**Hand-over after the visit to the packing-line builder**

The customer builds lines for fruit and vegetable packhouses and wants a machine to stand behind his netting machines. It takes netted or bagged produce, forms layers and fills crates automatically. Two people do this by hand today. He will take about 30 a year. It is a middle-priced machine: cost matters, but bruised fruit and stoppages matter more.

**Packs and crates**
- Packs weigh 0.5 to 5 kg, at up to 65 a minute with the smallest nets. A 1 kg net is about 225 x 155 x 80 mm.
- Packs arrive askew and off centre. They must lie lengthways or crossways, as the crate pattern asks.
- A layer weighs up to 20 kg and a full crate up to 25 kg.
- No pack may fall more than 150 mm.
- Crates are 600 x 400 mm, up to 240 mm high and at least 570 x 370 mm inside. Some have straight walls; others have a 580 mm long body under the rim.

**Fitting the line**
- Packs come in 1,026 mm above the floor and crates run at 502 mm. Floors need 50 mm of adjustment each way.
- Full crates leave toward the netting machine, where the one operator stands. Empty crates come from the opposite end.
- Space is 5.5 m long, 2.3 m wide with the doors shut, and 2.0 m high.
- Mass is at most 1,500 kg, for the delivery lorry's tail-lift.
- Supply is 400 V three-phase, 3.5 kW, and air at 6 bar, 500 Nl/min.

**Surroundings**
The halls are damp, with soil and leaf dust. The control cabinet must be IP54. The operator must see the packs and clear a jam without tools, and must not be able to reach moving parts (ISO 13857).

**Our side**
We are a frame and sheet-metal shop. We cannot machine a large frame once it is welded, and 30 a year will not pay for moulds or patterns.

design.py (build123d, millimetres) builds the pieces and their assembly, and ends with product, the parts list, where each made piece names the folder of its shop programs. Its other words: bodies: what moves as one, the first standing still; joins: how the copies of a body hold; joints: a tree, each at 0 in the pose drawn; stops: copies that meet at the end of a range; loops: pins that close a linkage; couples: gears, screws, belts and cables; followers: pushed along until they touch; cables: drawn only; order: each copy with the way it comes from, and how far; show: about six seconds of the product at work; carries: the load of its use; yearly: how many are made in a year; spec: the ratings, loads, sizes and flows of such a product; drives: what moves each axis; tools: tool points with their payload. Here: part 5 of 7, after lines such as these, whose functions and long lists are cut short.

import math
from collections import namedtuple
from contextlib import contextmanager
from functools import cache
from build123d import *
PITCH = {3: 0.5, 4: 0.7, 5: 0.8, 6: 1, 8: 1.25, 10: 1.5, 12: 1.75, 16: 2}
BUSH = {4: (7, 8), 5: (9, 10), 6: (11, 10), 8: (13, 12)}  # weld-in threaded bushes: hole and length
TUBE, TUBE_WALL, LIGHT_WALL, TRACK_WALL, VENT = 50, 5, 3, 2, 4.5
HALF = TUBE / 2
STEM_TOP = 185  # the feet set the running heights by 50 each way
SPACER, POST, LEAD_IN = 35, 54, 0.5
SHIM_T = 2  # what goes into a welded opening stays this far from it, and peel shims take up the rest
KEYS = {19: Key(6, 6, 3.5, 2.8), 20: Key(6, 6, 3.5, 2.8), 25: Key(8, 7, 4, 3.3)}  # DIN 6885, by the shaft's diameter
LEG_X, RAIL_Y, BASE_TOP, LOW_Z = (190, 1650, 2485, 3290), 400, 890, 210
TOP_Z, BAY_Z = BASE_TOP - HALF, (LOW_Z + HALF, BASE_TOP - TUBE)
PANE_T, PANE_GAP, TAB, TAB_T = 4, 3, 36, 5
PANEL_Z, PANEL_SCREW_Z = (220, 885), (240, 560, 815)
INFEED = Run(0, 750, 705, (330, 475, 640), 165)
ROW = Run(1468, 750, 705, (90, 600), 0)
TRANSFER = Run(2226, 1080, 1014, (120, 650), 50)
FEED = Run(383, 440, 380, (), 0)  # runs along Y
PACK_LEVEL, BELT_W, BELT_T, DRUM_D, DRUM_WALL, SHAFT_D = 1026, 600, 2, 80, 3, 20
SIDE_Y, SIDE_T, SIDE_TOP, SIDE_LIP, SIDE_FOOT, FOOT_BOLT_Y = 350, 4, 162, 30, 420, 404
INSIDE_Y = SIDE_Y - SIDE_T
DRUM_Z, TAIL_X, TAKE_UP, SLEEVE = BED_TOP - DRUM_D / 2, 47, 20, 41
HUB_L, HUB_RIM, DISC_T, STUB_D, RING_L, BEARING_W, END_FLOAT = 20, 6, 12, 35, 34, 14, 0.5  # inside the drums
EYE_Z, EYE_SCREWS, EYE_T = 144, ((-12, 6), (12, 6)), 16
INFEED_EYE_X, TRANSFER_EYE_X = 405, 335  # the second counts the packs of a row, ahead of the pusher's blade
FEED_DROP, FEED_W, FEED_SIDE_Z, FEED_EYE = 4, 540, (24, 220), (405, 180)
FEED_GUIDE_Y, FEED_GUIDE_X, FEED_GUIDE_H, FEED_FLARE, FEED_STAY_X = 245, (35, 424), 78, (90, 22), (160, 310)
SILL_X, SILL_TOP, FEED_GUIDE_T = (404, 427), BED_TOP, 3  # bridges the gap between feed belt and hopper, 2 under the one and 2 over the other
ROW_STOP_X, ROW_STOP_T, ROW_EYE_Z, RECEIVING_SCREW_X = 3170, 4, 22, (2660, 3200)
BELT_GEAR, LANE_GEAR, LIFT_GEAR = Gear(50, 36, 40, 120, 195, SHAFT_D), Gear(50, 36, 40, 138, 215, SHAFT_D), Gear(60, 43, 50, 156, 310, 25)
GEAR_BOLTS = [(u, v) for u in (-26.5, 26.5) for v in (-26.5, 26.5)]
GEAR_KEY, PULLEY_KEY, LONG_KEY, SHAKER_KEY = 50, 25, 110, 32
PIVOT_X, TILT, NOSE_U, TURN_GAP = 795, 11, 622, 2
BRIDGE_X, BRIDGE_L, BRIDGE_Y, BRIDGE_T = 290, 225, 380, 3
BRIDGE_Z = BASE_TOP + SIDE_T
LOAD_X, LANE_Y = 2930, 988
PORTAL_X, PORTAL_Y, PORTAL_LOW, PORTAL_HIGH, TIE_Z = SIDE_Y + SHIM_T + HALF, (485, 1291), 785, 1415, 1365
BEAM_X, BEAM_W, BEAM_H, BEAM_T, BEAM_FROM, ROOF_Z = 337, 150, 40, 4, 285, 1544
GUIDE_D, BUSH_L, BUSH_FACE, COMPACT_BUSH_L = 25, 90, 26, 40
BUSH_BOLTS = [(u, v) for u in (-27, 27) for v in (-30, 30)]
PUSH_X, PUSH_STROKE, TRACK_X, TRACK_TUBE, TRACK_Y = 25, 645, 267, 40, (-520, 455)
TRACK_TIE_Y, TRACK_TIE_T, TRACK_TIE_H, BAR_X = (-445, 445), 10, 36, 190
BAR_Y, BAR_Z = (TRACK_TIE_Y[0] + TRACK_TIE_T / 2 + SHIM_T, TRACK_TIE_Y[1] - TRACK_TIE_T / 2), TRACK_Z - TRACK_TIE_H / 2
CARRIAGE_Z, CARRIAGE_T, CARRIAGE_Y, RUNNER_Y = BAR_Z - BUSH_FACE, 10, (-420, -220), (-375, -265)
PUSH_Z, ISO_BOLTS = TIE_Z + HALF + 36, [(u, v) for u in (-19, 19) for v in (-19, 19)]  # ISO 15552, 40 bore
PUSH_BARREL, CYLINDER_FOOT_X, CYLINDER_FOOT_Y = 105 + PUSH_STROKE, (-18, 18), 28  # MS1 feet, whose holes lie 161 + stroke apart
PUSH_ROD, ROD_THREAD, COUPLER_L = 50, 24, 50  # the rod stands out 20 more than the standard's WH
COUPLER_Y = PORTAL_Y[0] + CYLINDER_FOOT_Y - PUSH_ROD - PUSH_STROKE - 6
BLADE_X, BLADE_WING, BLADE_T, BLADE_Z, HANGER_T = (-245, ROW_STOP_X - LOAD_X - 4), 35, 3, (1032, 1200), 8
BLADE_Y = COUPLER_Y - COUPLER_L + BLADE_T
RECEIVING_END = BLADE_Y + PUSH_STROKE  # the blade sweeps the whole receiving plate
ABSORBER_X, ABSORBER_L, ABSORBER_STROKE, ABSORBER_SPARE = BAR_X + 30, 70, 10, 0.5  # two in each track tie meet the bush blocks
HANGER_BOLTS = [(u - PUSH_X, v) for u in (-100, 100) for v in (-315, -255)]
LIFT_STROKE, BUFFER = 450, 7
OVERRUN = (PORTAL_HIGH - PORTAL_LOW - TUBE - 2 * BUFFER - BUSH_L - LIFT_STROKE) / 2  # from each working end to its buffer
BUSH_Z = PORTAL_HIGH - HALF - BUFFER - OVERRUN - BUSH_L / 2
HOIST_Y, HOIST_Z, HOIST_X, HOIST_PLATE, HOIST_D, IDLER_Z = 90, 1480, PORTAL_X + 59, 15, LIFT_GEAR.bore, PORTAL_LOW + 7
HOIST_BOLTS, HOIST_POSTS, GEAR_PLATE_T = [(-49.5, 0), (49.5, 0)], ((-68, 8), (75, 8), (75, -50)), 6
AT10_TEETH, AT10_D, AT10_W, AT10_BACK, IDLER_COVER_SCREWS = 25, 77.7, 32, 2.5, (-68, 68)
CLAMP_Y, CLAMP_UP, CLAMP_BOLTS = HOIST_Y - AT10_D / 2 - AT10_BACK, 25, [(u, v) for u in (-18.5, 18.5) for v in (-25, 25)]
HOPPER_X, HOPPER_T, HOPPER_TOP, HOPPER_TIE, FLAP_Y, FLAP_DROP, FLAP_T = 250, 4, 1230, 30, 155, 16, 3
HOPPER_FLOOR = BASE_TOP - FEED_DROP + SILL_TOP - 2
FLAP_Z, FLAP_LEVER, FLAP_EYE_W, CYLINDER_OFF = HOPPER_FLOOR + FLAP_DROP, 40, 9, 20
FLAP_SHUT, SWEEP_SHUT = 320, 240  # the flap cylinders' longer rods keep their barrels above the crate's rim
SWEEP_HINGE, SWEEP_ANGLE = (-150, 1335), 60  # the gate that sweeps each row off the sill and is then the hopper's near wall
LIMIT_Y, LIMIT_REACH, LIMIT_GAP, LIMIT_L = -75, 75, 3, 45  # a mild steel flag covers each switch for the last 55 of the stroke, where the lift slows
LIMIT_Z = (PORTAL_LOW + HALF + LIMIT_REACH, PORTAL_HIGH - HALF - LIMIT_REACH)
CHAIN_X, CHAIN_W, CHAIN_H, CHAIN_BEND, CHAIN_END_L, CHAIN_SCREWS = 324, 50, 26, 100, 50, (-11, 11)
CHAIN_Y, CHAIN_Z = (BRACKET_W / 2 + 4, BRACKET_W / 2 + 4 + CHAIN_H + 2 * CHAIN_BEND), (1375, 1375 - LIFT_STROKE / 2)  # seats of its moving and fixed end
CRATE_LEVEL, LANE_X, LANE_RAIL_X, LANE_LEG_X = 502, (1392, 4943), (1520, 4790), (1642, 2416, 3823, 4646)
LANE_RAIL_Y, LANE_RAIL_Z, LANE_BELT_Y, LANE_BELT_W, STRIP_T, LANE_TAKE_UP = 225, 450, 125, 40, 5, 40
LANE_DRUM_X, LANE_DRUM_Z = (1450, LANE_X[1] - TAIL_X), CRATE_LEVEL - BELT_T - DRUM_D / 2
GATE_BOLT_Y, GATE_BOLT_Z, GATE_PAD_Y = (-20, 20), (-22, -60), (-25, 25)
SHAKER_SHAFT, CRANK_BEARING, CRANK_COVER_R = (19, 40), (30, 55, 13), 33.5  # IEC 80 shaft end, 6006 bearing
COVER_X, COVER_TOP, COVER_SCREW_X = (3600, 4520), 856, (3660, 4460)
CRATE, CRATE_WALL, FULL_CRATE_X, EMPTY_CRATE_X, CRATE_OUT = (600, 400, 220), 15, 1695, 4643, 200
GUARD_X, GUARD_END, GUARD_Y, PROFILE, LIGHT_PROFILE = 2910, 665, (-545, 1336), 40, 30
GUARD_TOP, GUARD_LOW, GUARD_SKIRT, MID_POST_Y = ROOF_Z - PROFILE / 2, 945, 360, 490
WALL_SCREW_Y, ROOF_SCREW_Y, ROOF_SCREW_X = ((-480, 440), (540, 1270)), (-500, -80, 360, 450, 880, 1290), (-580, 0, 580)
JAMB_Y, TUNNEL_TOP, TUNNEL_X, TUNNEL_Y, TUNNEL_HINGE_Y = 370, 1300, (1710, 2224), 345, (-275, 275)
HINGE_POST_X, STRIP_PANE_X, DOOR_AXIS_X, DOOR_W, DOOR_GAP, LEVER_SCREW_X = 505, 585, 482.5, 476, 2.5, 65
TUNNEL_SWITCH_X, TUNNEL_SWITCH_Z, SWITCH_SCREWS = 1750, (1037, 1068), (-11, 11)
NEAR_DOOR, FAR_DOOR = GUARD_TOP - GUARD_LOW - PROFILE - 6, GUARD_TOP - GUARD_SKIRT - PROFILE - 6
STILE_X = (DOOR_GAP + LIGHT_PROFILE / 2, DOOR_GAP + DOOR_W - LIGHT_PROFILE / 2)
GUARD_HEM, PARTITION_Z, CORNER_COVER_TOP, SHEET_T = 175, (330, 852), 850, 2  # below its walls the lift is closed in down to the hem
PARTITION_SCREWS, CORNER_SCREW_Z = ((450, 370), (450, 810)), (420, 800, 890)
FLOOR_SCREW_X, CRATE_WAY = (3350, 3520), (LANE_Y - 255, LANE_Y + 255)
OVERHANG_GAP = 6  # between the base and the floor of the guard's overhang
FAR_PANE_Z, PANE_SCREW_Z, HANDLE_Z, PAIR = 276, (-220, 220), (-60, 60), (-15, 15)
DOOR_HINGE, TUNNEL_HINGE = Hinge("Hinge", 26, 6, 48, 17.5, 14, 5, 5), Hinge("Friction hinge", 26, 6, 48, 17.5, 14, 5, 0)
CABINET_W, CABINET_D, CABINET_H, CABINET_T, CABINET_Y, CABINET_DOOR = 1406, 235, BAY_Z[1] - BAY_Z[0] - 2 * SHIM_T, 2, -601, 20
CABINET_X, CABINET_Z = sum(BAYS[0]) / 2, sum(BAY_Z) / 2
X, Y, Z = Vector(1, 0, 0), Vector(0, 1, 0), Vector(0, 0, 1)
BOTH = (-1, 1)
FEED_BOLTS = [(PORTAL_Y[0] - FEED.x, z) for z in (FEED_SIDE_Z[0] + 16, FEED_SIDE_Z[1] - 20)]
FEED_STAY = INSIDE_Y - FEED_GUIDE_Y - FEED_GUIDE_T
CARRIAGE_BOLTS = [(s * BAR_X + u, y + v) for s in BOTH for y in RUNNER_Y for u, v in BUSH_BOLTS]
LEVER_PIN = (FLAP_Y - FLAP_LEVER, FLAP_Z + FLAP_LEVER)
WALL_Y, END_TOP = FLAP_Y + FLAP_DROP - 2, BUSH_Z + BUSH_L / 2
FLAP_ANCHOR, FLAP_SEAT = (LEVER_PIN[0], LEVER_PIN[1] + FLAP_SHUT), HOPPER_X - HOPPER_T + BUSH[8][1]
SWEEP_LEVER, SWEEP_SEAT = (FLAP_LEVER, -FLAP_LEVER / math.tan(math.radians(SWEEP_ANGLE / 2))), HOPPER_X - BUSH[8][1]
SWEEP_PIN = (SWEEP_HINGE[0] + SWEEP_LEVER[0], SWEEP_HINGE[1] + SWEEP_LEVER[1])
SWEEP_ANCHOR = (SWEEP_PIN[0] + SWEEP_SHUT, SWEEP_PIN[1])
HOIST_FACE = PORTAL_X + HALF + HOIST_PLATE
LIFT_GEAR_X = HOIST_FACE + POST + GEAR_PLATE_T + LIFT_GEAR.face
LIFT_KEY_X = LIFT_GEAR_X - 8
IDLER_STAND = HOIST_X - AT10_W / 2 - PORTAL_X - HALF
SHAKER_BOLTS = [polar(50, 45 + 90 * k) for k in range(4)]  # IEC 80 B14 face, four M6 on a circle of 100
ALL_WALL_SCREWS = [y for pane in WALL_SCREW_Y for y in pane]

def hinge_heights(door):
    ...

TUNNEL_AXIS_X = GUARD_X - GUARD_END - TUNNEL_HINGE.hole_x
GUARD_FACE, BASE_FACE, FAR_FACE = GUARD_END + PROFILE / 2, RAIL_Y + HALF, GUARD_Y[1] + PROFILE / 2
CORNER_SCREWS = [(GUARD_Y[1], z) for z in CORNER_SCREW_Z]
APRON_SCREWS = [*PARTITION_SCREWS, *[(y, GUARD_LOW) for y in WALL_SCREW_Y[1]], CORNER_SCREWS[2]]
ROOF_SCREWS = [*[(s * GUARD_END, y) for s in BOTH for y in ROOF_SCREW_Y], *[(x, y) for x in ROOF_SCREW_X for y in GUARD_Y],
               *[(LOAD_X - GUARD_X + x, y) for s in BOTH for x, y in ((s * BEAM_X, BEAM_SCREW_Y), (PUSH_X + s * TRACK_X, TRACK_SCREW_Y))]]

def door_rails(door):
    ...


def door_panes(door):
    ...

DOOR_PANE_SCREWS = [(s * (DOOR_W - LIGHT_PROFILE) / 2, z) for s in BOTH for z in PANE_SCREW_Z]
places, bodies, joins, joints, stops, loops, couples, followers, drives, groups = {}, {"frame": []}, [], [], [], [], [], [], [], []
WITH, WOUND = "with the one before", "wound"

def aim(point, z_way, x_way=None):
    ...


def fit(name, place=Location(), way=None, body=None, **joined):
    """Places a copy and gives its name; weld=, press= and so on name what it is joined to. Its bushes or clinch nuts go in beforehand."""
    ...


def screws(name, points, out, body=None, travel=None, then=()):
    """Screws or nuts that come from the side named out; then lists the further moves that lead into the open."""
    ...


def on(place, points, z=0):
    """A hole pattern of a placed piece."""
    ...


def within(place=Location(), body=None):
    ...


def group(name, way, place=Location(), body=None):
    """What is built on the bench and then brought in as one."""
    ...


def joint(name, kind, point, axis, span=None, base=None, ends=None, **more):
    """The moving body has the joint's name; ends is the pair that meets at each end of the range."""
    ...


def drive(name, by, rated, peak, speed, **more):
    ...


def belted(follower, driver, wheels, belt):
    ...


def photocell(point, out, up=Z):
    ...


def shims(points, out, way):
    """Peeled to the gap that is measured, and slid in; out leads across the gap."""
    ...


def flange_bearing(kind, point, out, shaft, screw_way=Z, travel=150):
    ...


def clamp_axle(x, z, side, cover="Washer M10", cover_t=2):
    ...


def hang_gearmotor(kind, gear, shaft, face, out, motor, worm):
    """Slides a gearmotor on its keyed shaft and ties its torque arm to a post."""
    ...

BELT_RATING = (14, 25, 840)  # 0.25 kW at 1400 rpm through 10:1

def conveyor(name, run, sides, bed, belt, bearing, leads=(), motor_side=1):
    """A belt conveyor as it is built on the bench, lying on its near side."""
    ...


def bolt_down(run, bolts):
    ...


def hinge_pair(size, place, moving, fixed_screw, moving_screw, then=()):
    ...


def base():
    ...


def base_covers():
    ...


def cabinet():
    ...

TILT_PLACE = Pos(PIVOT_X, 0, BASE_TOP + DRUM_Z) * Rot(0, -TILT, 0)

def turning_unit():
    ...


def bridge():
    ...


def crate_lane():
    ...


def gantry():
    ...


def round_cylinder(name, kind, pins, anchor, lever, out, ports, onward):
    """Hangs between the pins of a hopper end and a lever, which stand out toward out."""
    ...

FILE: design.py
def sweep_gate(end):
    name, inside = "sweep gate", HOPPER_X - HOPPER_T
    anchor = fit("Anchor pin", aim((inside, *SWEEP_ANCHOR), -X), [-X * 30, -Z * 300], weld=end)
    with group(name, -Y * 150, Pos(0, *SWEEP_HINGE), name):
        leaf = fit("Sweep gate")
        lever = fit("Lever pin", aim((SWEEP_SEAT - 1 - FLAP_T, *SWEEP_LEVER), -X), -X * 30, weld=leaf)
        for t in BOTH:
            fit("Flap bush", aim(X * t * (SWEEP_SEAT - 1), X * t), X * t * 20, press=leaf)
    for t in BOTH:
        fit("Flat shoulder screw", aim((t * SWEEP_SEAT, *SWEEP_HINGE), -X * t), [-X * t * 60, -Z * 400])
    joint(name, "hinge", (0, *SWEEP_HINGE), -X, (0, SWEEP_ANGLE))
    eyes = [Vector(inside - CYLINDER_OFF, *pin) for pin in (SWEEP_ANCHOR, SWEEP_PIN)]
    drive(name, round_cylinder(name, "Sweep cylinder", (anchor, lever), *eyes, -X, Z, [-Z * 400]), 24, 28.7, 200)  # 32 bore at 6 bar, rod side, on an arm of 69


def chain_end(point, out, body=None):
    place = Pos(point) * Rot(0, 0, 90 - 90 * out.Y)
    fit("Chain end", place, out * 60, body)
    screws("Button screw M5x10", [(place * Pos(x, 3, 10)).position for x in CHAIN_SCREWS], out, body, 60)


def hopper():
    ends = [fit("Front hopper end", Pos(-HOPPER_X, 0, 0) * Rot(0, 0, 180))]
    spans = [fit("Hopper wall", Pos(0, WALL_Y, 0), X * 50, weld=ends), fit("Hopper tie", Pos(0, 0, END_TOP - HOPPER_TIE / 2), X * 50, weld=ends)]
    ends.append(fit("Rear hopper end", Pos(HOPPER_X, 0, 0), X * 50, weld=spans))
    pins = {}
    for s, end in zip(BOTH, ends):
        with within(Rot(0, 0, 90 - 90 * s)):
            bracket = fit("Hopper bracket", aim((PORTAL_X - BUSH_FACE, 0, BUSH_Z), Z, -Y), X * 50, weld=end)
            pins[s] = fit("Anchor pin", aim((HOPPER_X, *FLAP_ANCHOR), X), X * 130, weld=end)
    fit("Chain bracket", Pos(CHAIN_X, CHAIN_Y[0], CHAIN_Z[0]), Y * 150, weld=bracket)
    sweep_gate(ends[1])
    for s, name in zip(BOTH, ("near flap", "far flap")):
        with within(Rot(0, 0, 90 - 90 * s)):
            with group(name, -Z * 100, Pos(0, FLAP_Y, FLAP_Z), name):
                leaf = fit("Flap")
                lever = fit("Lever pin", aim((FLAP_SEAT + 1 + FLAP_T, -FLAP_LEVER, FLAP_LEVER), X), X * 30, weld=leaf)
                for t in BOTH:
                    fit("Flap bush", aim(X * t * (FLAP_SEAT + 1), -X * t), -X * t * 20, press=leaf)
            for t in BOTH:
                fit("Flat shoulder screw", aim((t * FLAP_SEAT, FLAP_Y, FLAP_Z), X * t), X * t * 130)
            joint(name, "hinge", (0, FLAP_Y, FLAP_Z), X, (0, 90))
            eyes = [Vector(HOPPER_X + CYLINDER_OFF, *pin) for pin in (FLAP_ANCHOR, LEVER_PIN)]
            # Shut by 32 bore at 6 bar, rod side, on an arm of 40; opened at 3.5 bar, which lifts the pilot check valves, and throttled to 0.8 s, while the lift rises clear
            drive(name, round_cylinder(name, "Flap cylinder", (pins[s], lever), *eyes, X, Y, []), 14, 16.5, 110)
    chain_end((CHAIN_X, CHAIN_Y[0], CHAIN_Z[0]), Y)


def lift_gearmotor(axis):
    posts, plate = [axis + Vector(HOIST_FACE, y, z) for y, z in HOIST_POSTS], axis + X * (HOIST_FACE + POST)
    fit("Lift key", aim(axis + X * LIFT_KEY_X, Z, -Y), Z * 20, "hoist")
    for post in posts:
        fit("Motor post", aim(post, X), X * 100)
    with group("lift gearmotor", X * 150):
        by = fit("Lift gearmotor", aim(axis + X * LIFT_GEAR_X, X, -Y)), fit("Lift gear output", aim(axis + X * LIFT_GEAR_X, X, Z), WITH, "hoist")
        fit("Gearbox plate", Pos(plate), -X * 60)
        screws("Cap screw M6x16", [plate + Vector(0, y, z) for y, z in GEAR_BOLTS], -X)
    screws("Cap screw M8x70", [post + X * (POST + GEAR_PLATE_T) for post in posts], X, travel=120)
    return by


def lift():
    for z in LIMIT_Z:
        fit("Limit switch", aim((LIMIT_GAP - PORTAL_X - BUSH_FACE, LIMIT_Y, z), X), X * 70)
        screws("Thin nut M12x1", [(2 - PORTAL_X, LIMIT_Y, z)], X, travel=70)
    with group("hopper", [-Z * 80, Y * 600], body="lift"):
        hopper()
    chain_end((CHAIN_X, CHAIN_Y[1], CHAIN_Z[1]), -Y)
    low, high, axis = PORTAL_LOW + HALF, PORTAL_HIGH - HALF, Vector(0, HOIST_Y, HOIST_Z)
    for s, end in zip(BOTH, ("Front", "Rear")):
        with group("lift guide", X * s * 150, Pos(s * PORTAL_X, 0, 0)):
            guide = fit("Lift guide", Pos(0, 0, (low + high - SHIM_T) / 2) * Rot(90, 0, 0))
            slider = fit("Tandem bush block", Pos(0, 0, BUSH_Z), Z * 140, "lift")
            buffers = [fit("Lift buffer", Pos(0, 0, z), Z * t * 20, press=guide) for t, z in zip(BOTH, (low, high - BUFFER))]
            shims([Z * high], -Z, Z * 20)
        for t, z in zip(BOTH, (low, high)):
            fit("Washer M10", aim((s * PORTAL_X, 0, z + t * TUBE_WALL), Z * t), [Z * t * 72, -X * s * 55])
            screws("Cap screw M10x25", [(s * PORTAL_X, 0, z + t * (TUBE_WALL + 2))], Z * t, travel=72, then=[-X * s * 55])
        fit(f"{end} belt bracket", Pos(s * (PORTAL_X + BUSH_FACE), 0, BUSH_Z), X * s * 80, "lift")
        screws("Cap screw M6x65", [(s * (PORTAL_X + BUSH_FACE + 4), y, BUSH_Z + z) for y, z in BUSH_BOLTS], X * s, "lift")
    for s in BOTH:
        flange_bearing("Hoist", axis + X * s * (PORTAL_X + HALF), -X * s, "hoist", None, 70)
    fit("Hoist shaft", aim(axis, Z, -Y), X * 1050, "hoist")
    for s in BOTH:
        screws("Set screw M6x6", [axis + Vector(s * (PORTAL_X + HALF - RING_L + 5), -HOIST_D / 2 - 6, 0)], -Y, "hoist", then=[-X * s * 50])
    joint("lift", "slide", (0, 0, BUSH_Z), Z, (-LIFT_STROKE - OVERRUN, OVERRUN), ends=[(slider, buffer) for buffer in buffers])
    joint("hoist", "hinge", axis, X)
    for s, name in zip(BOTH, ("front idler", "rear idler")):
        face, idler, tube = X * s * (HOIST_X - AT10_W / 2), Vector(0, HOIST_Y, IDLER_Z), Vector(s * (PORTAL_X + HALF), HOIST_Y, PORTAL_LOW)
        fit("Pulley key", aim(axis + X * s * HOIST_X, Z, -Y), Z * 20, "hoist")
        pulley = fit("Hoist pulley", aim(axis + face, X * s, Z), X * s * 160, "hoist")
        screws("Set screw M6x10", [axis + X * s * HOIST_X - Z * (HOIST_D / 2 + 10)], -Z, "hoist", 40)
        fit("Idler stud", aim(idler + face, X * s), X * s * 100)
        wheel = fit("Idler pulley", aim(idler + face, X * s), WITH, name)
        screws("Nut M12", [idler + X * s * (PORTAL_X - HALF)], -X * s)
        joint(name, "hinge", idler + X * s * HOIST_X, X)
        belt = fit("Lift belt", Pos(axis + X * s * HOIST_X) * Rot(0, 0, 90), WOUND)
        belted(name, "hoist", (wheel, pulley), belt)
        clamp = fit("Belt clamp", Pos(s * HOIST_X, CLAMP_Y, BUSH_Z + CLAMP_UP), [Y * 20, X * s * 100], "lift")
        screws("Cap screw M6x20", [(s * HOIST_X + x, CLAMP_Y + 12, BUSH_Z + CLAMP_UP + z) for x, z in CLAMP_BOLTS], Y, "lift")
        fit("Idler cover", Pos(tube) * Rot(0, 0, 90 - 90 * s), X * s * 100)
        screws("Button screw M5x10", [tube + Vector(s * SHEET_T, y, 0) for y in IDLER_COVER_SCREWS], X * s)
    couples.append({"follows": "hoist", "drive": "lift", "ratio": -360 / (10 * AT10_TEETH), "between": [pulley, clamp], "belt": belt})
    drive("lift", lift_gearmotor(axis), 1080, 1900, 580, brake=True)  # 43 N m at 140 rpm, 250 mm a turn


def shock_absorber(s, t, runner):
    """Screwed into the track tie at the end t, and locked where it just doesn't bottom."""
    name, near = f"{'near' if t < 0 else 'far'} {'front' if s < 0 else 'rear'} absorber", t < 0
    end = RUNNER_Y[0] if near else RUNNER_Y[1] + PUSH_STROKE
    nose, pressed = Vector(s * ABSORBER_X, end + t * (BUSH_L / 2 + ABSORBER_SPARE), BAR_Z), (ABSORBER_STROKE - ABSORBER_SPARE) * near
    case = fit("Shock absorber", aim(nose, -Y * t), Y * t * 35)
    plunger = fit("Shock absorber plunger", aim(nose + Y * t * pressed, -Y * t), WITH, name)
    screws("Thin nut M12x1", [(nose.X, TRACK_TIE_Y[t > 0] + t * TRACK_TIE_T / 2, BAR_Z)], Y * t, travel=50)
    joint(name, "slide", nose, -Y * t, (pressed - ABSORBER_STROKE, pressed), ends=[(plunger, case)] * 2)
    followers.append({"joint": name, "between": [plunger, runner], "toward": 1})


def pusher():
    ends = (PORTAL_Y[0] + CYLINDER_FOOT_Y, PORTAL_Y[1] - CYLINDER_FOOT_Y)
    place, under, runners = aim((0, ends[1], PUSH_Z), -Y, X), CARRIAGE_Z - CARRIAGE_T, {}
    with group("pusher cylinder", [Z * 5, -Y * 1850]):
        barrel, rod = fit("Pusher cylinder", place), fit("Pusher cylinder rod", place * Pos(0, 0, PUSH_STROKE), WITH, "pusher")
        for s, y in zip(BOTH, ends):
            fit("Cylinder foot", Pos(0, y, PUSH_Z) * Rot(0, 0, 90 - 90 * s), Y * s * 780)
            screws("Cap screw M6x16", [(x, y + s * 4, PUSH_Z + z) for x, z in ISO_BOLTS], Y * s)
        screws("Thin nut M12x1.25", [(0, COUPLER_Y + 6, PUSH_Z)], -Y, "pusher", 30)
        fit("Rod coupler", aim((0, COUPLER_Y, PUSH_Z), -Y, X), -Y * 30, "pusher")
    screws("Cap screw M8x16", [(x, y, TIE_Z + HALF + 4) for x in CYLINDER_FOOT_X for y in PORTAL_Y], Z)
    with group("pusher carriage", Z * 150, body="pusher"):
        fit("Pusher carriage", Pos(0, 0, CARRIAGE_Z))
        for s in BOTH:
            for t, y in zip(BOTH, RUNNER_Y):
                runners[s, t] = fit("Bush block", aim((s * BAR_X, y, BAR_Z), Y, Z), Z * 30)
            fit("Pusher guide", Pos(s * BAR_X, sum(BAR_Y) / 2, BAR_Z), Y * 260, "frame")
        screws("Cap screw M6x65", [(x, y, BAR_Z + BUSH_FACE) for x, y in CARRIAGE_BOLTS], Z)
    shims([(s * BAR_X, BAR_Y[0], BAR_Z) for s in BOTH], -Y, Z * 100)
    for t, y in zip(BOTH, TRACK_TIE_Y):
        faces = [Vector(s * BAR_X, y + t * TRACK_TIE_T / 2, BAR_Z) for s in BOTH]
        for face in faces:
            fit("Washer M10", aim(face, Y * t), Y * t * 30)
        screws("Cap screw M10x25", [face + Y * t * 2 for face in faces], Y * t)
    with group("pusher blade", [-Y * 28, -Z * 5.5, -X * 700], body="pusher"):
        hanger = fit("Blade hanger", Pos(-PUSH_X, BLADE_Y, 0))
        fit("Hanger plate", Pos(0, 0, under), Z * 30, weld=hanger)
        fit("Pusher blade", Pos(-PUSH_X, BLADE_Y, 0), Y * 30, weld=hanger)
    screws("Cap screw M6x16", [(x, y, under - HANGER_T) for x, y in HANGER_BOLTS], -Z, "pusher")
    screws("Thin nut M12x1.25", [(0, BLADE_Y - 2 * BLADE_T, PUSH_Z)], -Y, "pusher", 30)
    joint("pusher", "slide", (0, RUNNER_Y[0], BAR_Z), Y, (0, PUSH_STROKE), ends=[(rod, barrel)] * 2)
    drive("pusher", (barrel, rod), 500, 630, 1000)  # 40 bore at 6 bar, rod side
    for (s, t), runner in runners.items():
        shock_absorber(s, t, runner)


# Guard


def cube(point, way, *towards):
    a, b, c = towards
    fit("Corner cube", aim(point, c, a if a.cross(b).dot(c) > 0 else b), way)


def cube_screw(point, toward):
    fit("Button screw M8x20", aim(Vector(point) + toward * 14, -toward), -toward * 60)


def end_wall(inward):
    """The front or rear wall, about the middle of its profiles."""
    (near, far), front, half = GUARD_Y, inward > 0, PROFILE / 2
    top = fit("Front top rail" if front else "Rear top rail", Pos(0, 0, GUARD_TOP))
    for s, y in zip(BOTH, GUARD_Y):
        cube((0, y, GUARD_TOP), Y * s * 50, X * inward, -Y * s, -Z)
        cube_screw((0, y, GUARD_TOP), -Y * s)
    for name, y, low in (("Guard post", near, GUARD_LOW), ("Guard post", MID_POST_Y, GUARD_LOW), ("Far corner post", far, GUARD_SKIRT)):
        fit(name, Pos(0, y, (GUARD_TOP + low) / 2), X * 60)
    for s, y, low in zip(BOTH, GUARD_Y, (GUARD_LOW, GUARD_SKIRT)):
        cube_screw((0, y, GUARD_TOP), -Z)
        cube((0, y, low), X * 60, X * inward, -Y * s, Z)
        cube_screw((0, y, low), Z)
    for name in ("Short front rail", "Long front rail") if front else ("Rear low rail",):
        fit(name, Pos(0, 0, GUARD_LOW), X * 60)
    cube_screw((0, near, GUARD_LOW), Y)
    screws("Button screw M8x55", [(0, far + half, GUARD_LOW)], Y)
    for s, z in zip(BOTH, (GUARD_LOW, GUARD_TOP)):
        screws("Button screw M8x55", [(0, MID_POST_Y, z + s * half)], Z * s)
    header = None
    if front:
        for s in BOTH:
            fit("Tunnel jamb", Pos(0, s * JAMB_Y, 0), X * 60)
        screws("Button screw M6x55", [(0, s * JAMB_Y, GUARD_LOW - half) for s in BOTH], -Z)
        header = fit("Tunnel header", Pos(0, 0, TUNNEL_TOP - LIGHT_PROFILE / 2), X * 60)
        screws("Button screw M6x45", [(0, s * JAMB_Y, TUNNEL_TOP) for s in BOTH], Z)
    for name in ("Front pane" if front else "Rear pane", "Lane pane"):
        fit(name, aim(X * inward * (half + PANE_T / 2), X, Y), X * inward * 30)
    screws("Button screw M5x12", [(inward * (half + PANE_T), y, z) for y in ALL_WALL_SCREWS for z in (GUARD_LOW, GUARD_TOP)], X * inward)
    return top, header


def guard_door(name, side, height, upward, catch):
    """About the line of its hinges, on the guard's outer face; upward is the sign of Z that points up."""
    middle, depth = DOOR_GAP + DOOR_W / 2, -LIGHT_PROFILE / 2
    with group(name, Y * 100, body=name):
        fit(f"{side} hinge stile", Pos(STILE_X[0], depth, 0))
        for z in door_rails(height):
            fit("Top door rail" if z * upward > 0 else "Door rail", Pos(middle, depth, z), Y * 50)
        stile = fit(f"{side} handle stile", Pos(STILE_X[1], depth, 0), Y * 50)
        strike = fit("Strike plate", Pos(STILE_X[1], -LIGHT_PROFILE, upward * (height / 2 - 8)), -Y * 20, glue=stile)
        for s in BOTH:
            screws("Button screw M6x45", [(middle + s * DOOR_W / 2, depth, z) for z in door_rails(height)], X * s)
        for z in door_panes(height):
            place = aim((middle, -LIGHT_PROFILE, z), -Y, X)
            fit("Door mesh" if z * upward < 0 else f"{side} door pane", place, -Y * 30)
            screws("Button screw M5x12", on(place, DOOR_PANE_SCREWS, PANE_T), -Y)
        fit("Door handle", aim((STILE_X[1], 0, 0), Y, X), Y * 30)
        screws("Cap screw M5x16", [(STILE_X[1], 8, z) for z in HANDLE_Z], Y)
    for z in hinge_heights(height):
        leaves = hinge_pair(DOOR_HINGE, aim(Z * z, Y, X), name, "Countersunk screw M5x12", "Countersunk screw M5x12")
    switch, lever_z = aim(Z * upward * (height / 2 + PROFILE / 2 + 3), Y, X * upward), upward * (height - LIGHT_PROFILE) / 2
    fit("Door switch", switch, Y * 30)
    fit("Switch lever", aim((0, DOOR_HINGE.t, lever_z), Z * upward, X), WITH, name)
    screws("Cap screw M4x25", on(switch, [(x, 0) for x in PAIR], 16), Y)
    screws("Cap screw M5x20", [(LEVER_SCREW_X, 2 * DOOR_HINGE.t, lever_z)], Y, name)
    joint(name, "hinge", Y * DOOR_HINGE.t, Z, (0, 180), ends=((strike, catch), leaves), holds_by="hand")  # shut, a magnet holds it with 40 N


SIDES = {"Near": (Pos(0, GUARD_Y[0], 0) * Rot(0, 0, 180), GUARD_LOW, NEAR_DOOR), "Far": (Pos(0, GUARD_Y[1], 0), GUARD_SKIRT, FAR_DOOR)}


def lift_screens():
    """What closes the lift in toward the base, and has to stand before the lane and the gantry do."""
    fit("Guard floor", Pos(0, 0, BASE_TOP), Z * 100)
    screws("Button screw M5x10", [(x, s * RAIL_Y, BASE_TOP + SHEET_T) for x in FLOOR_SCREW_X for s in BOTH], Z)
    fit("Lift partition", Pos(GUARD_X, 0, 0), Y * 100)
    screws("Button screw M5x10", [(x, BASE_FACE + SHEET_T, z) for x in LEG_X[2:] for z in PANEL_SCREW_Z[1:]], Y)
    fit("Front apron", aim(X * (GUARD_X - GUARD_FACE - PANE_T / 2), X, Y), Y * 200)
    screws("Button screw M5x12", [(GUARD_X - GUARD_FACE - PANE_T, y, z) for y, z in PARTITION_SCREWS], -X)


def aprons():
    """Below the guard's walls and doors."""
    screws("Button screw M5x12", [(-GUARD_FACE - PANE_T, y, z) for y, z in APRON_SCREWS if (y, z) not in PARTITION_SCREWS], -X)
    fit("Corner cover", Pos(-GUARD_FACE, 0, 0), Y * 150)
    screws("Button screw M5x10", [(-GUARD_FACE - SHEET_T, y, z) for y, z in CORNER_SCREWS[:2]], -X)
    fit("Rear apron", Pos(GUARD_FACE, 0, 0), Z * 1400)
    screws("Button screw M5x10", [(GUARD_FACE + SHEET_T, y, z) for y, z in APRON_SCREWS + CORNER_SCREWS[:2]], X)
    fit("Kick panel", Pos(0, FAR_FACE, 0), Y * 100)
    screws("Button screw M5x10", [(x, FAR_FACE + SHEET_T, GUARD_SKIRT) for x in ROOF_SCREW_X], Y)
    fit("Overhang floor", way=[-Z * (OVERHANG_GAP - 0.5), -Y * 200])
    screws("Button screw M5x10", [(x, GUARD_Y[0], GUARD_LOW - PROFILE / 2 - SHEET_T) for x in ROOF_SCREW_X], -Z)


def guard():
    half = PROFILE / 2
    for inward in (1, -1):
        for s in BOTH:
            fit("Spacer", Pos(-inward * GUARD_END, s * RAIL_Y, BASE_TOP), Z * 700)
        with group("guard wall", Z * 1250, Pos(-inward * GUARD_END, 0, 0)):
            end_wall(inward)
        screws("Button screw M8x85", [(-inward * GUARD_END, s * RAIL_Y, GUARD_LOW + half) for s in BOTH], Z, travel=200, then=[-X * inward * 40])
        if inward > 0:
            for side, (place, low, _) in SIDES.items():
                with within(place):
                    with group("top rail", Y * 100, Pos(0, 0, GUARD_TOP)):
                        rail = fit(f"{side} top rail")
                        for s in BOTH:
                            fit("Lead sleeve", aim((s * DOOR_AXIS_X, -half, 0), Y), Y * 50, press=rail)
                    fit(f"{side} low rail", Pos(0, 0, low), Y * 100)
            screws("Button screw M8x55", [(LOAD_X - GUARD_X + s * PORTAL_X, GUARD_Y[1] + half, z) for s in BOTH for z in (GUARD_SKIRT, GUARD_TOP)], Y)
        for y, low in zip(GUARD_Y, (GUARD_LOW, GUARD_SKIRT)):
            for z in (low, GUARD_TOP):
                cube_screw((-inward * GUARD_END, y, z), X * inward)
    for side, (place, low, height) in SIDES.items():
        middle = (GUARD_TOP + low) / 2
        with within(place):
            for s in BOTH:
                with within(Pos(0, 0, middle) * Rot(0, 90 + 90 * s, 0)):
                    fit(f"{side} hinge post", Pos(-HINGE_POST_X, 0, 0), Y * 100)
                    for t in BOTH:
                        screws("Button screw M8x55", [(-HINGE_POST_X, 0, t * (GUARD_TOP - middle + half))], Z * t)
                    fit("Strip pane" if side == "Near" else "Strip mesh", aim((-STRIP_PANE_X, -half - PANE_T, 0), Y, -X), -Z * s * 1250)
                    screws("Button screw M5x12", [(-STRIP_PANE_X, -half - PANE_T, t * (GUARD_TOP - middle)) for t in BOTH], -Y)
            catch = fit("Door catch", Pos(0, -half, GUARD_TOP), [-Y * 15, Z * 80])
            screws("Button screw M5x12", [(x, -half - 6, GUARD_TOP) for x in PAIR], -Y)
            for s, hand in zip(BOTH, ("right", "left")):
                with within(Pos(s * DOOR_AXIS_X, half, middle) * Rot(0, 90 + 90 * s, 0)):
                    guard_door(f"{side.lower()} {hand} door", side, height, -s, catch)
    roof = fit("Roof pane", Pos(0, 0, ROOF_Z), Z * 250)
    screws("Button screw M5x12", [(x, y, ROOF_Z + PANE_T) for x, y in ROOF_SCREWS], Z)
    return roof


def tunnel(seat, roof):
    holes, place = [(x, 0) for x in SWITCH_SCREWS], aim((TUNNEL_SWITCH_X, SIDE_Y, TUNNEL_SWITCH_Z[0]), Y, X)
    fit("Tunnel switch", place, [Y * 10, Z * 600])
    screws("Cap screw M4x20", on(place, holes, 12), Y, then=[Z * 600])
    with within(Pos(TUNNEL_AXIS_X, 0, TUNNEL_TOP)):
        with group("tunnel", Z * 450, body="tunnel"):
            cover, place = fit("Tunnel"), aim((TUNNEL_SWITCH_X - TUNNEL_AXIS_X, TUNNEL_Y, TUNNEL_SWITCH_Z[1] - TUNNEL_TOP), Y, X)
            fit("Tunnel magnet", place, Y * 30)
            screws("Cap screw M4x20", on(place, holes, 12), Y)
            screws("Nut M4", on(place, holes, -PANE_T), -Y)
            for y in TUNNEL_HINGE_Y:
                fit("Hinge backing", Pos(-TUNNEL_HINGE.hole_x, y, -PANE_T), [-Z * 30, X * 100])
        for y in TUNNEL_HINGE_Y:
            leaves = hinge_pair(TUNNEL_HINGE, aim(Y * y, Z, -X), "tunnel", "Countersunk screw M5x12", "Countersunk screw M5x16", [-X * 60])
        joint("tunnel", "hinge", Z * TUNNEL_HINGE.t, Y, (0, 90.8), ends=((cover, seat), (cover, roof)), holds_by=list(leaves))



TURNING_PACKS, TURN_RUN = {"pack coming in": (45, -25, 25), "pack turning": (400, 0, 12)}, 180
COMING_PACKS = {"first pack": (1990, 0, 3), "second pack": (1820, -25, -2), "third pack": (1650, -35, 4)}
PACK_HALF, PACK_H, ROW_PITCH, ROW_Y = (78, 112), 82, 165, -20
ROW_PACKS = {f"row pack {k + 1}": ROW_STOP_X - (2 * k + 1) * PACK_HALF[0] - k - 1 for k in range(3)}
ROW_RUNS = {name: ROW_STOP_X - PACK_HALF[0] - 5 - k * ROW_PITCH - x for k, (name, (x, _, _)) in enumerate(COMING_PACKS.items())}
SWEPT = LANE_Y - WALL_Y + FLAP_T + PACK_HALF[1] - ROW_Y  # where the shut gate leaves a row
LAYER = [(x, y) for x in (-111, 132) for y in (-80, 80)]  # two rows of two turned packs, or one of three that are not turned
LAYER_PACKS, LAYER_DROP = {f"layer pack {k + 1}": spot for k, spot in enumerate(LAYER)}, HOPPER_FLOOR - CRATE_LEVEL - 5


def lying_pack(name, point, angle, way, axis, travel, **more):
    fit("Pack", Pos(point) * Rot(0, 0, angle), way, name)
    joint(name, "slide", point, axis, (0, travel), loose=True, **more)


def goods():
    with within(TILT_PLACE, "tilt"):
        for name, (u, y, angle) in TURNING_PACKS.items():
            lying_pack(name, (u, y, DRUM_D / 2 + BELT_T), angle, Z * 600, X, TURN_RUN)
    for name, x in ROW_PACKS.items():
        lying_pack(name, (x, ROW_Y, PACK_LEVEL), 0, [Z * 140, -X * 900], Y, SWEPT, after={"sweep gate": SWEEP_ANGLE} | dict.fromkeys(LAYER_PACKS, LAYER_DROP))
    ahead = dict.fromkeys(ROW_PACKS, RECEIVING_END + PACK_HALF[1] - ROW_Y)
    for name, (x, y, angle) in COMING_PACKS.items():
        lying_pack(name, (x, y, PACK_LEVEL), angle, Z * 600, X, ROW_RUNS[name], after=ahead)
        ahead = ahead | {name: ROW_RUNS[name]}
    with group("full crate", -X * 700, Pos(FULL_CRATE_X, LANE_Y, CRATE_LEVEL), "full crate"):
        crate = fit("Crate")
        for x, y in LAYER:
            under = crate
            for layer in range(2):
                under = fit("Pack", Pos(x, y, 5 + PACK_H * layer) * Rot(0, 0, 90), Z * 250, rests=under)
    joint("full crate", "slide", (FULL_CRATE_X, LANE_Y, CRATE_LEVEL), -X, (0, CRATE_OUT), "deck", loose=True)
    fit("Crate", Pos(EMPTY_CRATE_X, LANE_Y, CRATE_LEVEL), X * 700, "empty crate")
    joint("empty crate", "slide", (EMPTY_CRATE_X, LANE_Y, CRATE_LEVEL), -X, (0, EMPTY_CRATE_X - LOAD_X), loose=True)
    for name, (x, y) in LAYER_PACKS.items():
        lying_pack(name, (LOAD_X + x, LANE_Y + y, HOPPER_FLOOR), 90, [Z * 90, -X * x, Z * 130, Y * 600], -Z, LAYER_DROP, after={"near flap": 90, "far flap": 90})


FEED_PLACE = Pos(LOAD_X, FEED.x, BASE_TOP - FEED_DROP) * Rot(0, 0, 90)


def feed_guides():
    with group("feed guides", [Z * 100, X * 330, -Y * 1200]):
        sill = fit("Feed sill", Pos(0, 0, SILL_TOP))
        for s in BOTH:
            guide = fit("Feed guide", Pos(0, s * FEED_GUIDE_Y, FEED_EYE[1]) * Rot(90 - 90 * s, 0, 0), Z * 30, weld=sill)
            for x in FEED_STAY_X:
                fit("Feed guide stay", Pos(x, s * (INSIDE_Y - FEED_STAY / 2), FEED_EYE[1]), Y * s * 30, weld=guide)
    for s in BOTH:
        screws("Button screw M6x12", [(x, s * SIDE_Y, FEED_EYE[1]) for x in FEED_STAY_X], Y * s)


def machine():
    base()
    with within(Pos(CABINET_X, CABINET_Y, CABINET_Z)):
        cabinet()
    with group("infeed conveyor", Z * 250, Pos(INFEED.x, 0, BASE_TOP)):
        conveyor("infeed belt", INFEED, ("Near infeed side", "Far infeed side"), "Slider bed", "Flat belt", "Square", BOTH)
        photocell((INFEED_EYE_X, -SIDE_Y, EYE_Z), -Y)
    bolt_down(INFEED, INFEED.bolts[2:])
    with group("bridge", Z * 500, Pos(BRIDGE_X, 0, BRIDGE_Z)):
        bridge()
    screws("Hex bolt M8x16", [(x, s * FOOT_BOLT_Y, BRIDGE_Z + BRIDGE_T) for x in INFEED.bolts[:2] for s in BOTH], Z)
    with group("row conveyor", Z * 250, Pos(ROW.x, 0, BASE_TOP)):
        row_sides = conveyor("row belt", ROW, ("Near row side", "Far row side"), "Slider bed", "Flat belt", "Square", [1])
    bolt_down(ROW, ROW.bolts)
    with group("transfer conveyor", Z * 250, Pos(TRANSFER.x, 0, BASE_TOP)):
        conveyor("transfer belt", TRANSFER, ("Near transfer side", "Far transfer side"), "Transfer bed", "Transfer belt", "Oval", [-1], -1)
        photocell((TRANSFER_EYE_X, -SIDE_Y, EYE_Z), -Y)
    bolt_down(TRANSFER, TRANSFER.bolts)
    for name, kind, run, s in (("infeed belt", "Infeed", INFEED, 1), ("row belt", "Belt", ROW, 1), ("transfer belt", "Belt", TRANSFER, -1)):
        drive(name, hang_gearmotor(kind, BELT_GEAR, name, Vector(run.x + run.drive, s * SIDE_Y, BASE_TOP + DRUM_Z), Y * s, -X, Z), *BELT_RATING)
    turning_unit()
    lift_screens()
    with group("crate lane", Y * 500, Pos(0, LANE_Y, 0)):
        crate_lane()
    with within(Pos(LOAD_X, 0, 0)):
        with group("gantry", Z * 1750):
            gantry()
        for s in BOTH:
            fit("Spacer", aim((s * PORTAL_X, RAIL_Y + HALF, TOP_Z), Y), X * s * 100)
            screws("Cap screw M8x50", [(s * PORTAL_X, PORTAL_Y[0] - HALF + TUBE_WALL, TOP_Z)], Y, travel=100)
            fit("Lane spacer", aim((s * PORTAL_X, LANE_Y + LANE_RAIL_Y + HALF, LANE_RAIL_Z), Y), X * s * 100)
            screws("Cap screw M8x50", [(s * PORTAL_X, PORTAL_Y[1] - HALF + TUBE_WALL, LANE_RAIL_Z)], Y, travel=100)
    with group("feed conveyor", [Y * 330, X * 1200], FEED_PLACE):
        conveyor("feed belt", FEED, ("Near feed side", "Far feed side"), "Feed bed", "Feed belt", "Oval")
        photocell((FEED_EYE[0], -SIDE_Y, FEED_EYE[1]), -Y)
    with within(FEED_PLACE):
        for s in BOTH:
            for t, (x, z) in zip(BOTH, FEED_BOLTS):
                shims([(x, s * SIDE_Y, z)], Y * s, Z * t * 60)
            screws("Cap screw M8x16", [(x, s * INSIDE_Y, z) for x, z in FEED_BOLTS], -Y * s, travel=120, then=[X * 1000])
        clamp_axle(TAIL_X, DRUM_Z, SIDE_Y)
        feed_guides()
        drive("feed belt", hang_gearmotor("Belt", BELT_GEAR, "feed belt", Vector(FEED.drive, SIDE_Y, DRUM_Z), Y, Z, -X), *BELT_RATING)
    (first, second), y = RECEIVING_SCREW_X, SIDE_Y + 18
    fit("Receiving plate", Pos(LOAD_X, 0, PACK_LEVEL - BELT_T), [Z * 100, -Y * 1000])
    screws("Button screw M5x10", [(first, y, PACK_LEVEL)], Z)
    fit("Row stop spacer", Pos(second, y, PACK_LEVEL), [Z * 100, -Y * 1000])
    with group("row stop", [Z * 100, -Y * 1000], Pos(ROW_STOP_X, 0, BASE_TOP + SIDE_TOP)):
        fit("Row stop")
        photocell((ROW_STOP_T, 0, ROW_EYE_Z), X, -Z)
    screws("Cap screw M5x40", [(second, y, BASE_TOP + SIDE_TOP + ROW_STOP_T)], Z)
    screws("Button screw M5x10", [(second, 18 - SIDE_Y, BASE_TOP + SIDE_TOP + ROW_STOP_T)], Z)
    with within(Pos(LOAD_X, LANE_Y, 0)):
        lift()
    with within(Pos(LOAD_X + PUSH_X, 0, 0)):
        pusher()
    goods()
    with within(Pos(GUARD_X, 0, 0)):
        roof = guard()
        aprons()
    tunnel(row_sides[0], roof)
    fit("Inlet cover", Pos(0, LANE_Y, LANE_RAIL_Z), Z * 1300)
    for s in BOTH:
        screws("Button screw M6x12", [(x, LANE_Y + s * (LANE_RAIL_Y + HALF + 1.5), LANE_RAIL_Z) for x in COVER_SCREW_X], Y * s)
    base_covers()


# ---------------------------------------------------------------- materials and bought units

GREY, DARK, BLUE = "#cbcac7 paint", "#3b4040 paint", "#3f6fa8 paint"
SMOKED, DARK_SMOKED = "clear smoked #7d6f68 plastic", "clear smoked #474544 plastic"
STEEL, STAINLESS = "mild steel S235", "stainless steel 304"
MADE = {
    (STEEL, GREY): """Near base rail, Far base rail, Corner leg, Base leg, Base post, Cabinet bay rail, Air bay rail, Rear bay rail, Cross tube,
        Panel cross tube, Tray cross tube, Fork pocket, Foot plate, Pane tab, Tilt anchor, Near infeed side, Far infeed side, Near row side, Far row side,
        Near transfer side, Far transfer side, Near feed side, Far feed side, Take-up block, Near turning side, Far turning side, Nose plate, Tilt bar, Tilt lug,
        Bridge, Bridge cheek, Bridge visor, Near guide arm, Far guide arm, Front gantry leg, Rear gantry leg, Far gantry leg, Low portal tube,
        High portal tube, Idler sleeve, Gantry tie, Cylinder tie, Roof beam, Clamp bracket,
        Hoist plate, Limit tab, Track tube, Near lane rail, Far lane rail, Lane leg, Lane tie, Gate tie, Belt track, Guide post, Deck pivot,
        Shaker plate, Lid post lug, Near head plate, Far head plate, Lane tail plate, Lid bar, Vibrating deck, Deck lug, Plate boss, Counter plate, Track tie,
        Chain trough, Lane baffle, Head nip plate, Stop bracket""",
    (STEEL, DARK): "Motor cheek",
    (STEEL, "zinc steel"): """Drum tube, Tail drum tube, Turning drum tube, Turning drum spacer, Lane drum tube, Guide ring, Drum disc, Drum hub, Pulley hub,
        Torque arm, Motor plate, Gearbox plate, Front belt bracket, Rear belt bracket, Lid post, Axle strut, Gate packer, Crank washer, Crank cover, Hinge backing""",
    ("structural steel S355", "zinc steel"): "Drive shaft, Stub shaft",
    ("steel C45", "blackened steel"): "Hoist shaft, Pulley shaft, Eccentric",
    ("hardened shaft steel", "steel"): "Axle, Nose axle, Lane axle, Lift guide, Pusher guide",
    ("steel DC01", GREY): "Cabinet shell, Left cabinet end, Right cabinet end, Left cabinet door, Right cabinet door, Cabinet jamb, Door lap, Corner cover",
    ("steel DC01", DARK): "Rear panel, Air panel, Inlet cover, Lift partition, Rear apron, Kick panel, Guard floor, Overhang floor, Idler cover",
    ("galvanised steel DX51D", "zinc steel"): "Slider bed, Transfer bed, Feed bed, Turning bed, Cable tray, Mounting plate, Crate lid, Tail nip plate",
    (STAINLESS, "stainless steel"): """Receiving plate, Row stop, Guide, Guide pivot lug, Guide slot lug, Hanger plate, Blade hanger, Pusher blade, Front hopper end,
        Rear hopper end, Hopper wall, Hopper tie, Hopper bracket, Chain bracket, Sweep gate, Flap, Anchor pin, Lever pin, Crate guide, Feed guide, Feed guide stay,
        Feed sill""",
    ("aluminium 6061-T6", "aluminium"): """Spacer, Motor post, Lane spacer, Row stop spacer, Axle sleeve, Pivot block, Pusher carriage,
        Connecting rod, Gate pad, Nut carrier""",
    ("aluminium 6063-T6", "aluminium"): """Front top rail, Rear top rail, Rear low rail, Short front rail, Long front rail, Near top rail, Near low rail, Far top rail,
        Far low rail, Guard post, Far corner post, Near hinge post, Far hinge post, Tunnel jamb, Tunnel header, Near hinge stile, Near handle stile,
        Far hinge stile, Far handle stile, Door rail, Top door rail""",
    ("PC", DARK_SMOKED): "End pane, Air bay pane, Far bay pane",
    ("PC", SMOKED): "Front pane, Rear pane, Lane pane, Strip pane, Near door pane, Far door pane, Tunnel, Roof pane",
    ("PC", "clear"): "Front apron, Crate skirt",
    ("acetal (POM)", "white plastic"): "Screw steady, Screw bearing",
    ("HDPE", "white plastic"): "Wear strip",
    ("FR4", "green plastic"): "Output board",
}


def names(text):
    return [" ".join(name.split()) for name in text.split(",")]


def thread(d, start, end, male=False, pitch=None):
    return {"male": male, "d": d, "pitch": pitch or PITCH[d], "from": list(start), "to": list(end)}

def threads(d, centres, z0, z1, male=False, pitch=None):
    return [thread(d, (u, v, z0), (u, v, z1), male, pitch) for u, v in centres]


def unit(bought, finish, material, grams=None, tapped=(), **more):
    return {"bought": bought, "finish": finish, "material": material} | ({"grams": grams} if grams else {}) | ({"threads": list(tapped)} if tapped else {}) | more


def gear_unit(kind, gear, bought, grams, finish=DARK):
    faces = [t for s in BOTH for t in threads(6, GEAR_BOLTS, s * gear.face, s * (gear.face - 12))]
    return {f"{kind} gearmotor": unit(bought, finish, "aluminium", grams, faces), f"{kind} gear output": unit(bought, "steel", "steel", grams // 12)}


def pair(bought, first, second):
    """The fixed and the moving part of one unit, each as (name, finish, material, grams, threads)."""
    return {name: unit(bought, *rest) for name, *rest in (first, second)}


CENTRE = [(0, 0)]
NECK, SOCKET = threads(22, CENTRE, 0, -14, True, 1.5), threads(22, CENTRE, 0, -14, False, 1.5)
RING_SCREW, HOIST_RING_SCREW = ([thread(6, (0, d / 2 + 6, RING_L - 5), (0, d / 2, RING_L - 5))] for d in (SHAFT_D, HOIST_D))
LAMP, FRL = "stack light 24 V, 70 mm, green, red and white, with buzzer", "air service unit G1/2: shut-off, filter regulator, dump valve 24 V, pressure switch"
BELT_MOTOR = "induction motor 0.25 kW 400 V, IP55, on a worm gear 10:1, hollow shaft 20"
STEM = ("zinc steel", "steel", 220, threads(16, CENTRE, 44, STEM_TOP, True))
STRIP, ROUND_CYLINDER = "a K10 guide strip and ", "round air cylinder 32 x 80, cushioned, {} between its eyes, with throttles, pilot check valves and two reed switches"
SCREW_SET = "self-locking lead screw Tr16x4, right and left hand, with two bronze nuts and stop collars"
BOUGHT = {
    **pair("levelling foot M16 with 110 mm pad", ("Foot pad", "black plastic", "PA6-GF30", 150), ("Foot stem", *STEM)),
    **pair("levelling foot M16 with 60 mm pad", ("Gantry foot pad", "black plastic", "PA6-GF30", 60), ("Gantry foot stem", *STEM)),
    **pair(FRL, ("Air unit", "aluminium", "aluminium", 2200), ("Shut-off knob", "red plastic", "ABS", 40)),
    "Valve manifold": unit("valve manifold, seven 5/2 solenoid valves 24 V 1 W, two with a 3.5 bar regulator on one port, multipole plug", "dark grey plastic", "aluminium", 1600),
    **gear_unit("Belt", BELT_GEAR, BELT_MOTOR, 6600),
    **gear_unit("Infeed", BELT_GEAR, BELT_MOTOR, 6600, BLUE),
    **gear_unit("Lane", LANE_GEAR, "induction motor 0.37 kW 400 V, IP55, on a worm gear 15:1, hollow shaft 20", 8200),
    **gear_unit("Lift", LIFT_GEAR, "induction motor 0.75 kW 400 V with 24 V spring brake and encoder, on a worm gear 10:1, hollow shaft 25", 15500),
    **pair("induction motor IEC 80 B14, 0.37 kW 400 V, 920 rpm", ("Shaker motor", DARK, "aluminium", 6400, [thread(6, (0, y, z), (12, y, z)) for y, z in SHAKER_BOLTS]),
           ("Shaker rotor", "steel", "steel", 3200, threads(6, CENTRE, SHAKER_SHAFT[1], SHAKER_SHAFT[1] - 16))),
    **pair("sealed flange bearing unit UCF204", ("Square bearing", "zinc steel", "cast iron", 480), ("Square bearing ring", "steel", "steel", 130, RING_SCREW)),
    **pair("sealed flange bearing unit UCFL204", ("Oval bearing", "zinc steel", "cast iron", 380), ("Oval bearing ring", "steel", "steel", 130, RING_SCREW)),
    **pair("sealed flange bearing unit PCJTY25 to ISO 3228, 25 bore, for two M10 at 99", ("Hoist bearing", "zinc steel", "cast iron", 470), ("Hoist bearing ring", "steel", "steel", 170, HOIST_RING_SCREW)),
    "Bearing cap": unit("end cap for a flange bearing unit", "black plastic", "PP"),
    **{f"Drum bearing {part}": {"bought": "BEARING 6204"} for part in ("outer", "inner")},
    **pair("sealed ball bearing 6006-2RS, 30 x 55 x 13", ("Crank bearing outer", "steel", "steel", 80), ("Crank bearing inner", "steel", "steel", 40)),
    **{name: unit(f"parallel key DIN 6885 A {KEYS[d].width}x{KEYS[d].height}x{length}", "steel", "steel") for name, d, length in (
        ("Gearbox key", SHAFT_D, GEAR_KEY), ("Long key", SHAFT_D, LONG_KEY), ("Lift key", HOIST_D, GEAR_KEY), ("Pulley key", HOIST_D, PULLEY_KEY),
        ("Shaker key", SHAKER_SHAFT[0], SHAKER_KEY))},
    "Shim": unit("laminated peel shim 10.5 x 24 x 2, in leaves of 0.1", "stainless steel", "stainless steel"),
    "Axle ring": unit("support washer DIN 988 S 20 x 28 x 2", "steel", "steel"),
    "Tilt washer": unit("support washer DIN 988 S 16 x 22 x 1.5", "steel", "steel"),
    **{f"{name} belt": unit(f"food-grade PVC conveyor belt 2 mm, {width} wide, {round(2 * span + math.pi * DRUM_D)} long, with {more}a pinned plastic lacing", colour, "rubber")
       for name, width, span, more, colour in (
        ("Flat", BELT_W, INFEED.drive - TAIL_X, STRIP, "#3f625c rubber"), ("Transfer", BELT_W, TRANSFER.drive - TAIL_X, STRIP, "#3f625c rubber"),
        ("Feed", FEED_W, FEED.drive - TAIL_X, STRIP, "#3f625c rubber"), ("Turning", BELT_W // 2 - TURN_GAP, NOSE_U, "its twin matched within 1 mm, " + STRIP, "#3f6b5e rubber"),
        ("Lane", LANE_BELT_W, LANE_DRUM_X[1] - LANE_DRUM_X[0], "", "black rubber"))},
    "Grommet": unit("cable grommet for a 20 hole in 4 mm plate, 8 mm cable", "black rubber", "rubber"),
    "Lead grommet": unit("cable grommet for a 7 hole, 4.5 mm cable", "black rubber", "rubber"),
    "Slot grommet": unit("oblong cable grommet for a 31 x 7 slot in 4 mm plate", "black rubber", "rubber"),
    "Hose grommet": unit("rubber edge trim for 2 mm sheet, 480 long", "black rubber", "rubber"),
    "Lead sleeve": unit("push-in cable grommet for a 7 hole, 40 long", "black rubber", "rubber"),
    **{f"{kind} M{d}": unit(f"weld-in threaded bush M{d}, {hole} x {length}, {metal}", metal, metal, None, threads(d, CENTRE, 0, -length))
       for kind, metal in (("Weld bush", "steel"), ("Stainless bush", "stainless steel")) for d, (hole, length) in BUSH.items()},
    "Turning drive belt": unit("timing belt 20 AT5 825 with a pinned joint", "black rubber", "rubber"),
    "Lift belt": unit("open timing belt 25 AT10, steel cord, cut to 1620", "black rubber", "rubber"),
    "Drum pulley": unit("timing pulley AT5, 48 teeth, bored 41", "aluminium", "aluminium"),
    "Motor pulley": unit("timing pulley AT5, 48 teeth, keyed bore 20", "aluminium", "aluminium", None, [thread(6, (-18, 0, -7), (-10, 0, -7))]),
    "Hoist pulley": unit("timing pulley AT10, 25 teeth, keyed bore 25", "aluminium", "aluminium", None, [thread(6, (-36, 0, AT10_W / 2), (-HOIST_D / 2, 0, AT10_W / 2))]),
    **pair("idler pulley AT10, 25 teeth, on ball bearings, with M12 stud", ("Idler stud", "zinc steel", "steel", 190, threads(12, CENTRE, -IDLER_STAND - 40, -IDLER_STAND - TUBE - 14, True)),
           ("Idler pulley", "aluminium", "aluminium", 380)),
    "Belt clamp": unit("two-part tensioning clamp with draw screw for an open 25 AT10 belt", "aluminium", "aluminium"),
    "Bush block": unit("block with a self-aligning 25 linear ball bush and wipers, 90 long", "aluminium", "aluminium", 900),
    "Tandem bush block": unit("tandem block with two KH2540 linear ball bushes and wipers, 90 long", "aluminium", "aluminium", 900),
    **pair(f"self-compensating hydraulic shock absorber M12 x 1 with return spring, {ABSORBER_STROKE} stroke, 16 J, 30 kJ an hour",
           ("Shock absorber", "blackened steel", "steel", 40, threads(12, CENTRE, 0, -ABSORBER_L, True, 1)), ("Shock absorber plunger", "chrome", "steel", 6)),
    "Lift buffer": unit("rubber stop ring 25 x 44 x 7", "black rubber", "rubber"),
    "Chain end": unit("end bracket of an energy chain 50 x 26, radius 100, 560 long", "black plastic", "PA6-GF30", 40),
    **pair("air cylinder ISO 15552 50 x 80, cushioned, with MP6 rear eye and ISO 8139 rod eye, throttles, pilot check valves and two reed switches",
           ("Tilt cylinder", "aluminium", "aluminium", 1340), ("Tilt cylinder rod", "chrome", "steel", 700)),
    **pair(f"air cylinder ISO 15552 40 x {PUSH_STROKE}, cushioned, rod 20 longer, with throttles and two reed switches",
           ("Pusher cylinder", "aluminium", "aluminium", 2100, threads(6, ISO_BOLTS, 0, 16) + threads(6, ISO_BOLTS, PUSH_BARREL, PUSH_BARREL - 16)),
           ("Pusher cylinder rod", "chrome", "steel", 1250, threads(12, CENTRE, PUSH_BARREL + PUSH_ROD, PUSH_BARREL + PUSH_ROD + ROD_THREAD, True, 1.25))),
    "Rod coupler": unit("self-aligning rod coupler M12 x 1.25", "zinc steel", "steel", 210,
                        threads(12, CENTRE, 0, ROD_THREAD, False, 1.25) + threads(12, CENTRE, COUPLER_L, COUPLER_L + ROD_THREAD, True, 1.25)),
    "Cylinder foot": unit("foot mount ISO 15552 MS1, 40 bore", "zinc steel", "steel"),
    **pair(ROUND_CYLINDER.format(FLAP_SHUT), ("Flap cylinder", "aluminium", "aluminium", 460), ("Flap cylinder rod", "chrome", "steel", 280)),
    **pair(ROUND_CYLINDER.format(SWEEP_SHUT), ("Sweep cylinder", "aluminium", "aluminium", 460), ("Sweep cylinder rod", "chrome", "steel", 210)),
    **pair("guided air cylinder 25 x 50 with two reed switches", ("Gate cylinder", "aluminium", "aluminium", 750),
           ("Gate cylinder slide", "chrome", "steel", 620, threads(6, [(0, y) for y in GATE_PAD_Y], 12, 2))),
    "Pivot bush": unit("flanged sintered bronze bush 12 x 16 x 22", "bronze", "bronze"),
    "Eye bush": unit("sintered bronze bush 12 x 14 x 15", "bronze", "bronze"),
    "Flap bush": unit("flanged polymer bush 10 x 12 x 4.5", "dark grey plastic", "acetal (POM)"),
    "Pivot screw": unit("shoulder screw ISO 7379 12 x 25", "blackened steel", "steel", None, threads(10, CENTRE, 0, -16, True)),
    "Eye screw": unit("shoulder screw ISO 7379 12 x 16", "blackened steel", "steel", None, threads(10, CENTRE, 0, -16, True)),
    "Tilt screw": unit("shoulder screw ISO 7379 16 x 25", "blackened steel", "steel", None, threads(12, CENTRE, 0, -18, True)),
    "Flat shoulder screw": unit("low-head shoulder screw 10 x 6, M8, hardened and nickel-plated", "nickel", "steel", None, threads(8, CENTRE, 0, -10, True)),
    "Retaining clip": {"bought": "DIN6799 8"},
    "Lead screw": unit(SCREW_SET, "steel", "steel"),
    "Right hand nut": unit(SCREW_SET, "bronze", "bronze"),
    "Left hand nut": unit(SCREW_SET, "bronze", "bronze"),
    "Handwheel": unit("spoked handwheel 110, 12 bore", "black plastic", "PA6-GF30", 180, [thread(6, (0, 14, 10), (0, 6, 10))]),
    "Turn counter": unit("mechanical position indicator for a 12 shaft", "light grey plastic", "PA6", 60),
    "Rail plug": unit("ribbed tube plug 50 x 50", "light grey plastic", "LDPE", 12),
    "Arm plug": unit("ribbed tube plug 90 x 30", "light grey plastic", "LDPE", 15),
    **{name: unit(LAMP, finish, "PC", 110) for name, finish in (("Lamp stem", "light grey plastic"), ("Green lamp", "#2fb24a plastic"), ("Red lamp", "#c0281e plastic"),
                                                               ("White lamp", "white plastic"), ("Buzzer", "light grey plastic"))},
    "Photocell": unit("photoelectric sensor with background suppression, 24 V PNP, with lead", "light grey plastic", "ABS", 50),
    "Limit switch": unit("inductive proximity sensor M12, 8 mm range, 24 V PNP, with lead", "nickel", "brass", 25, threads(12, CENTRE, 0, LIMIT_L, True, 1)),
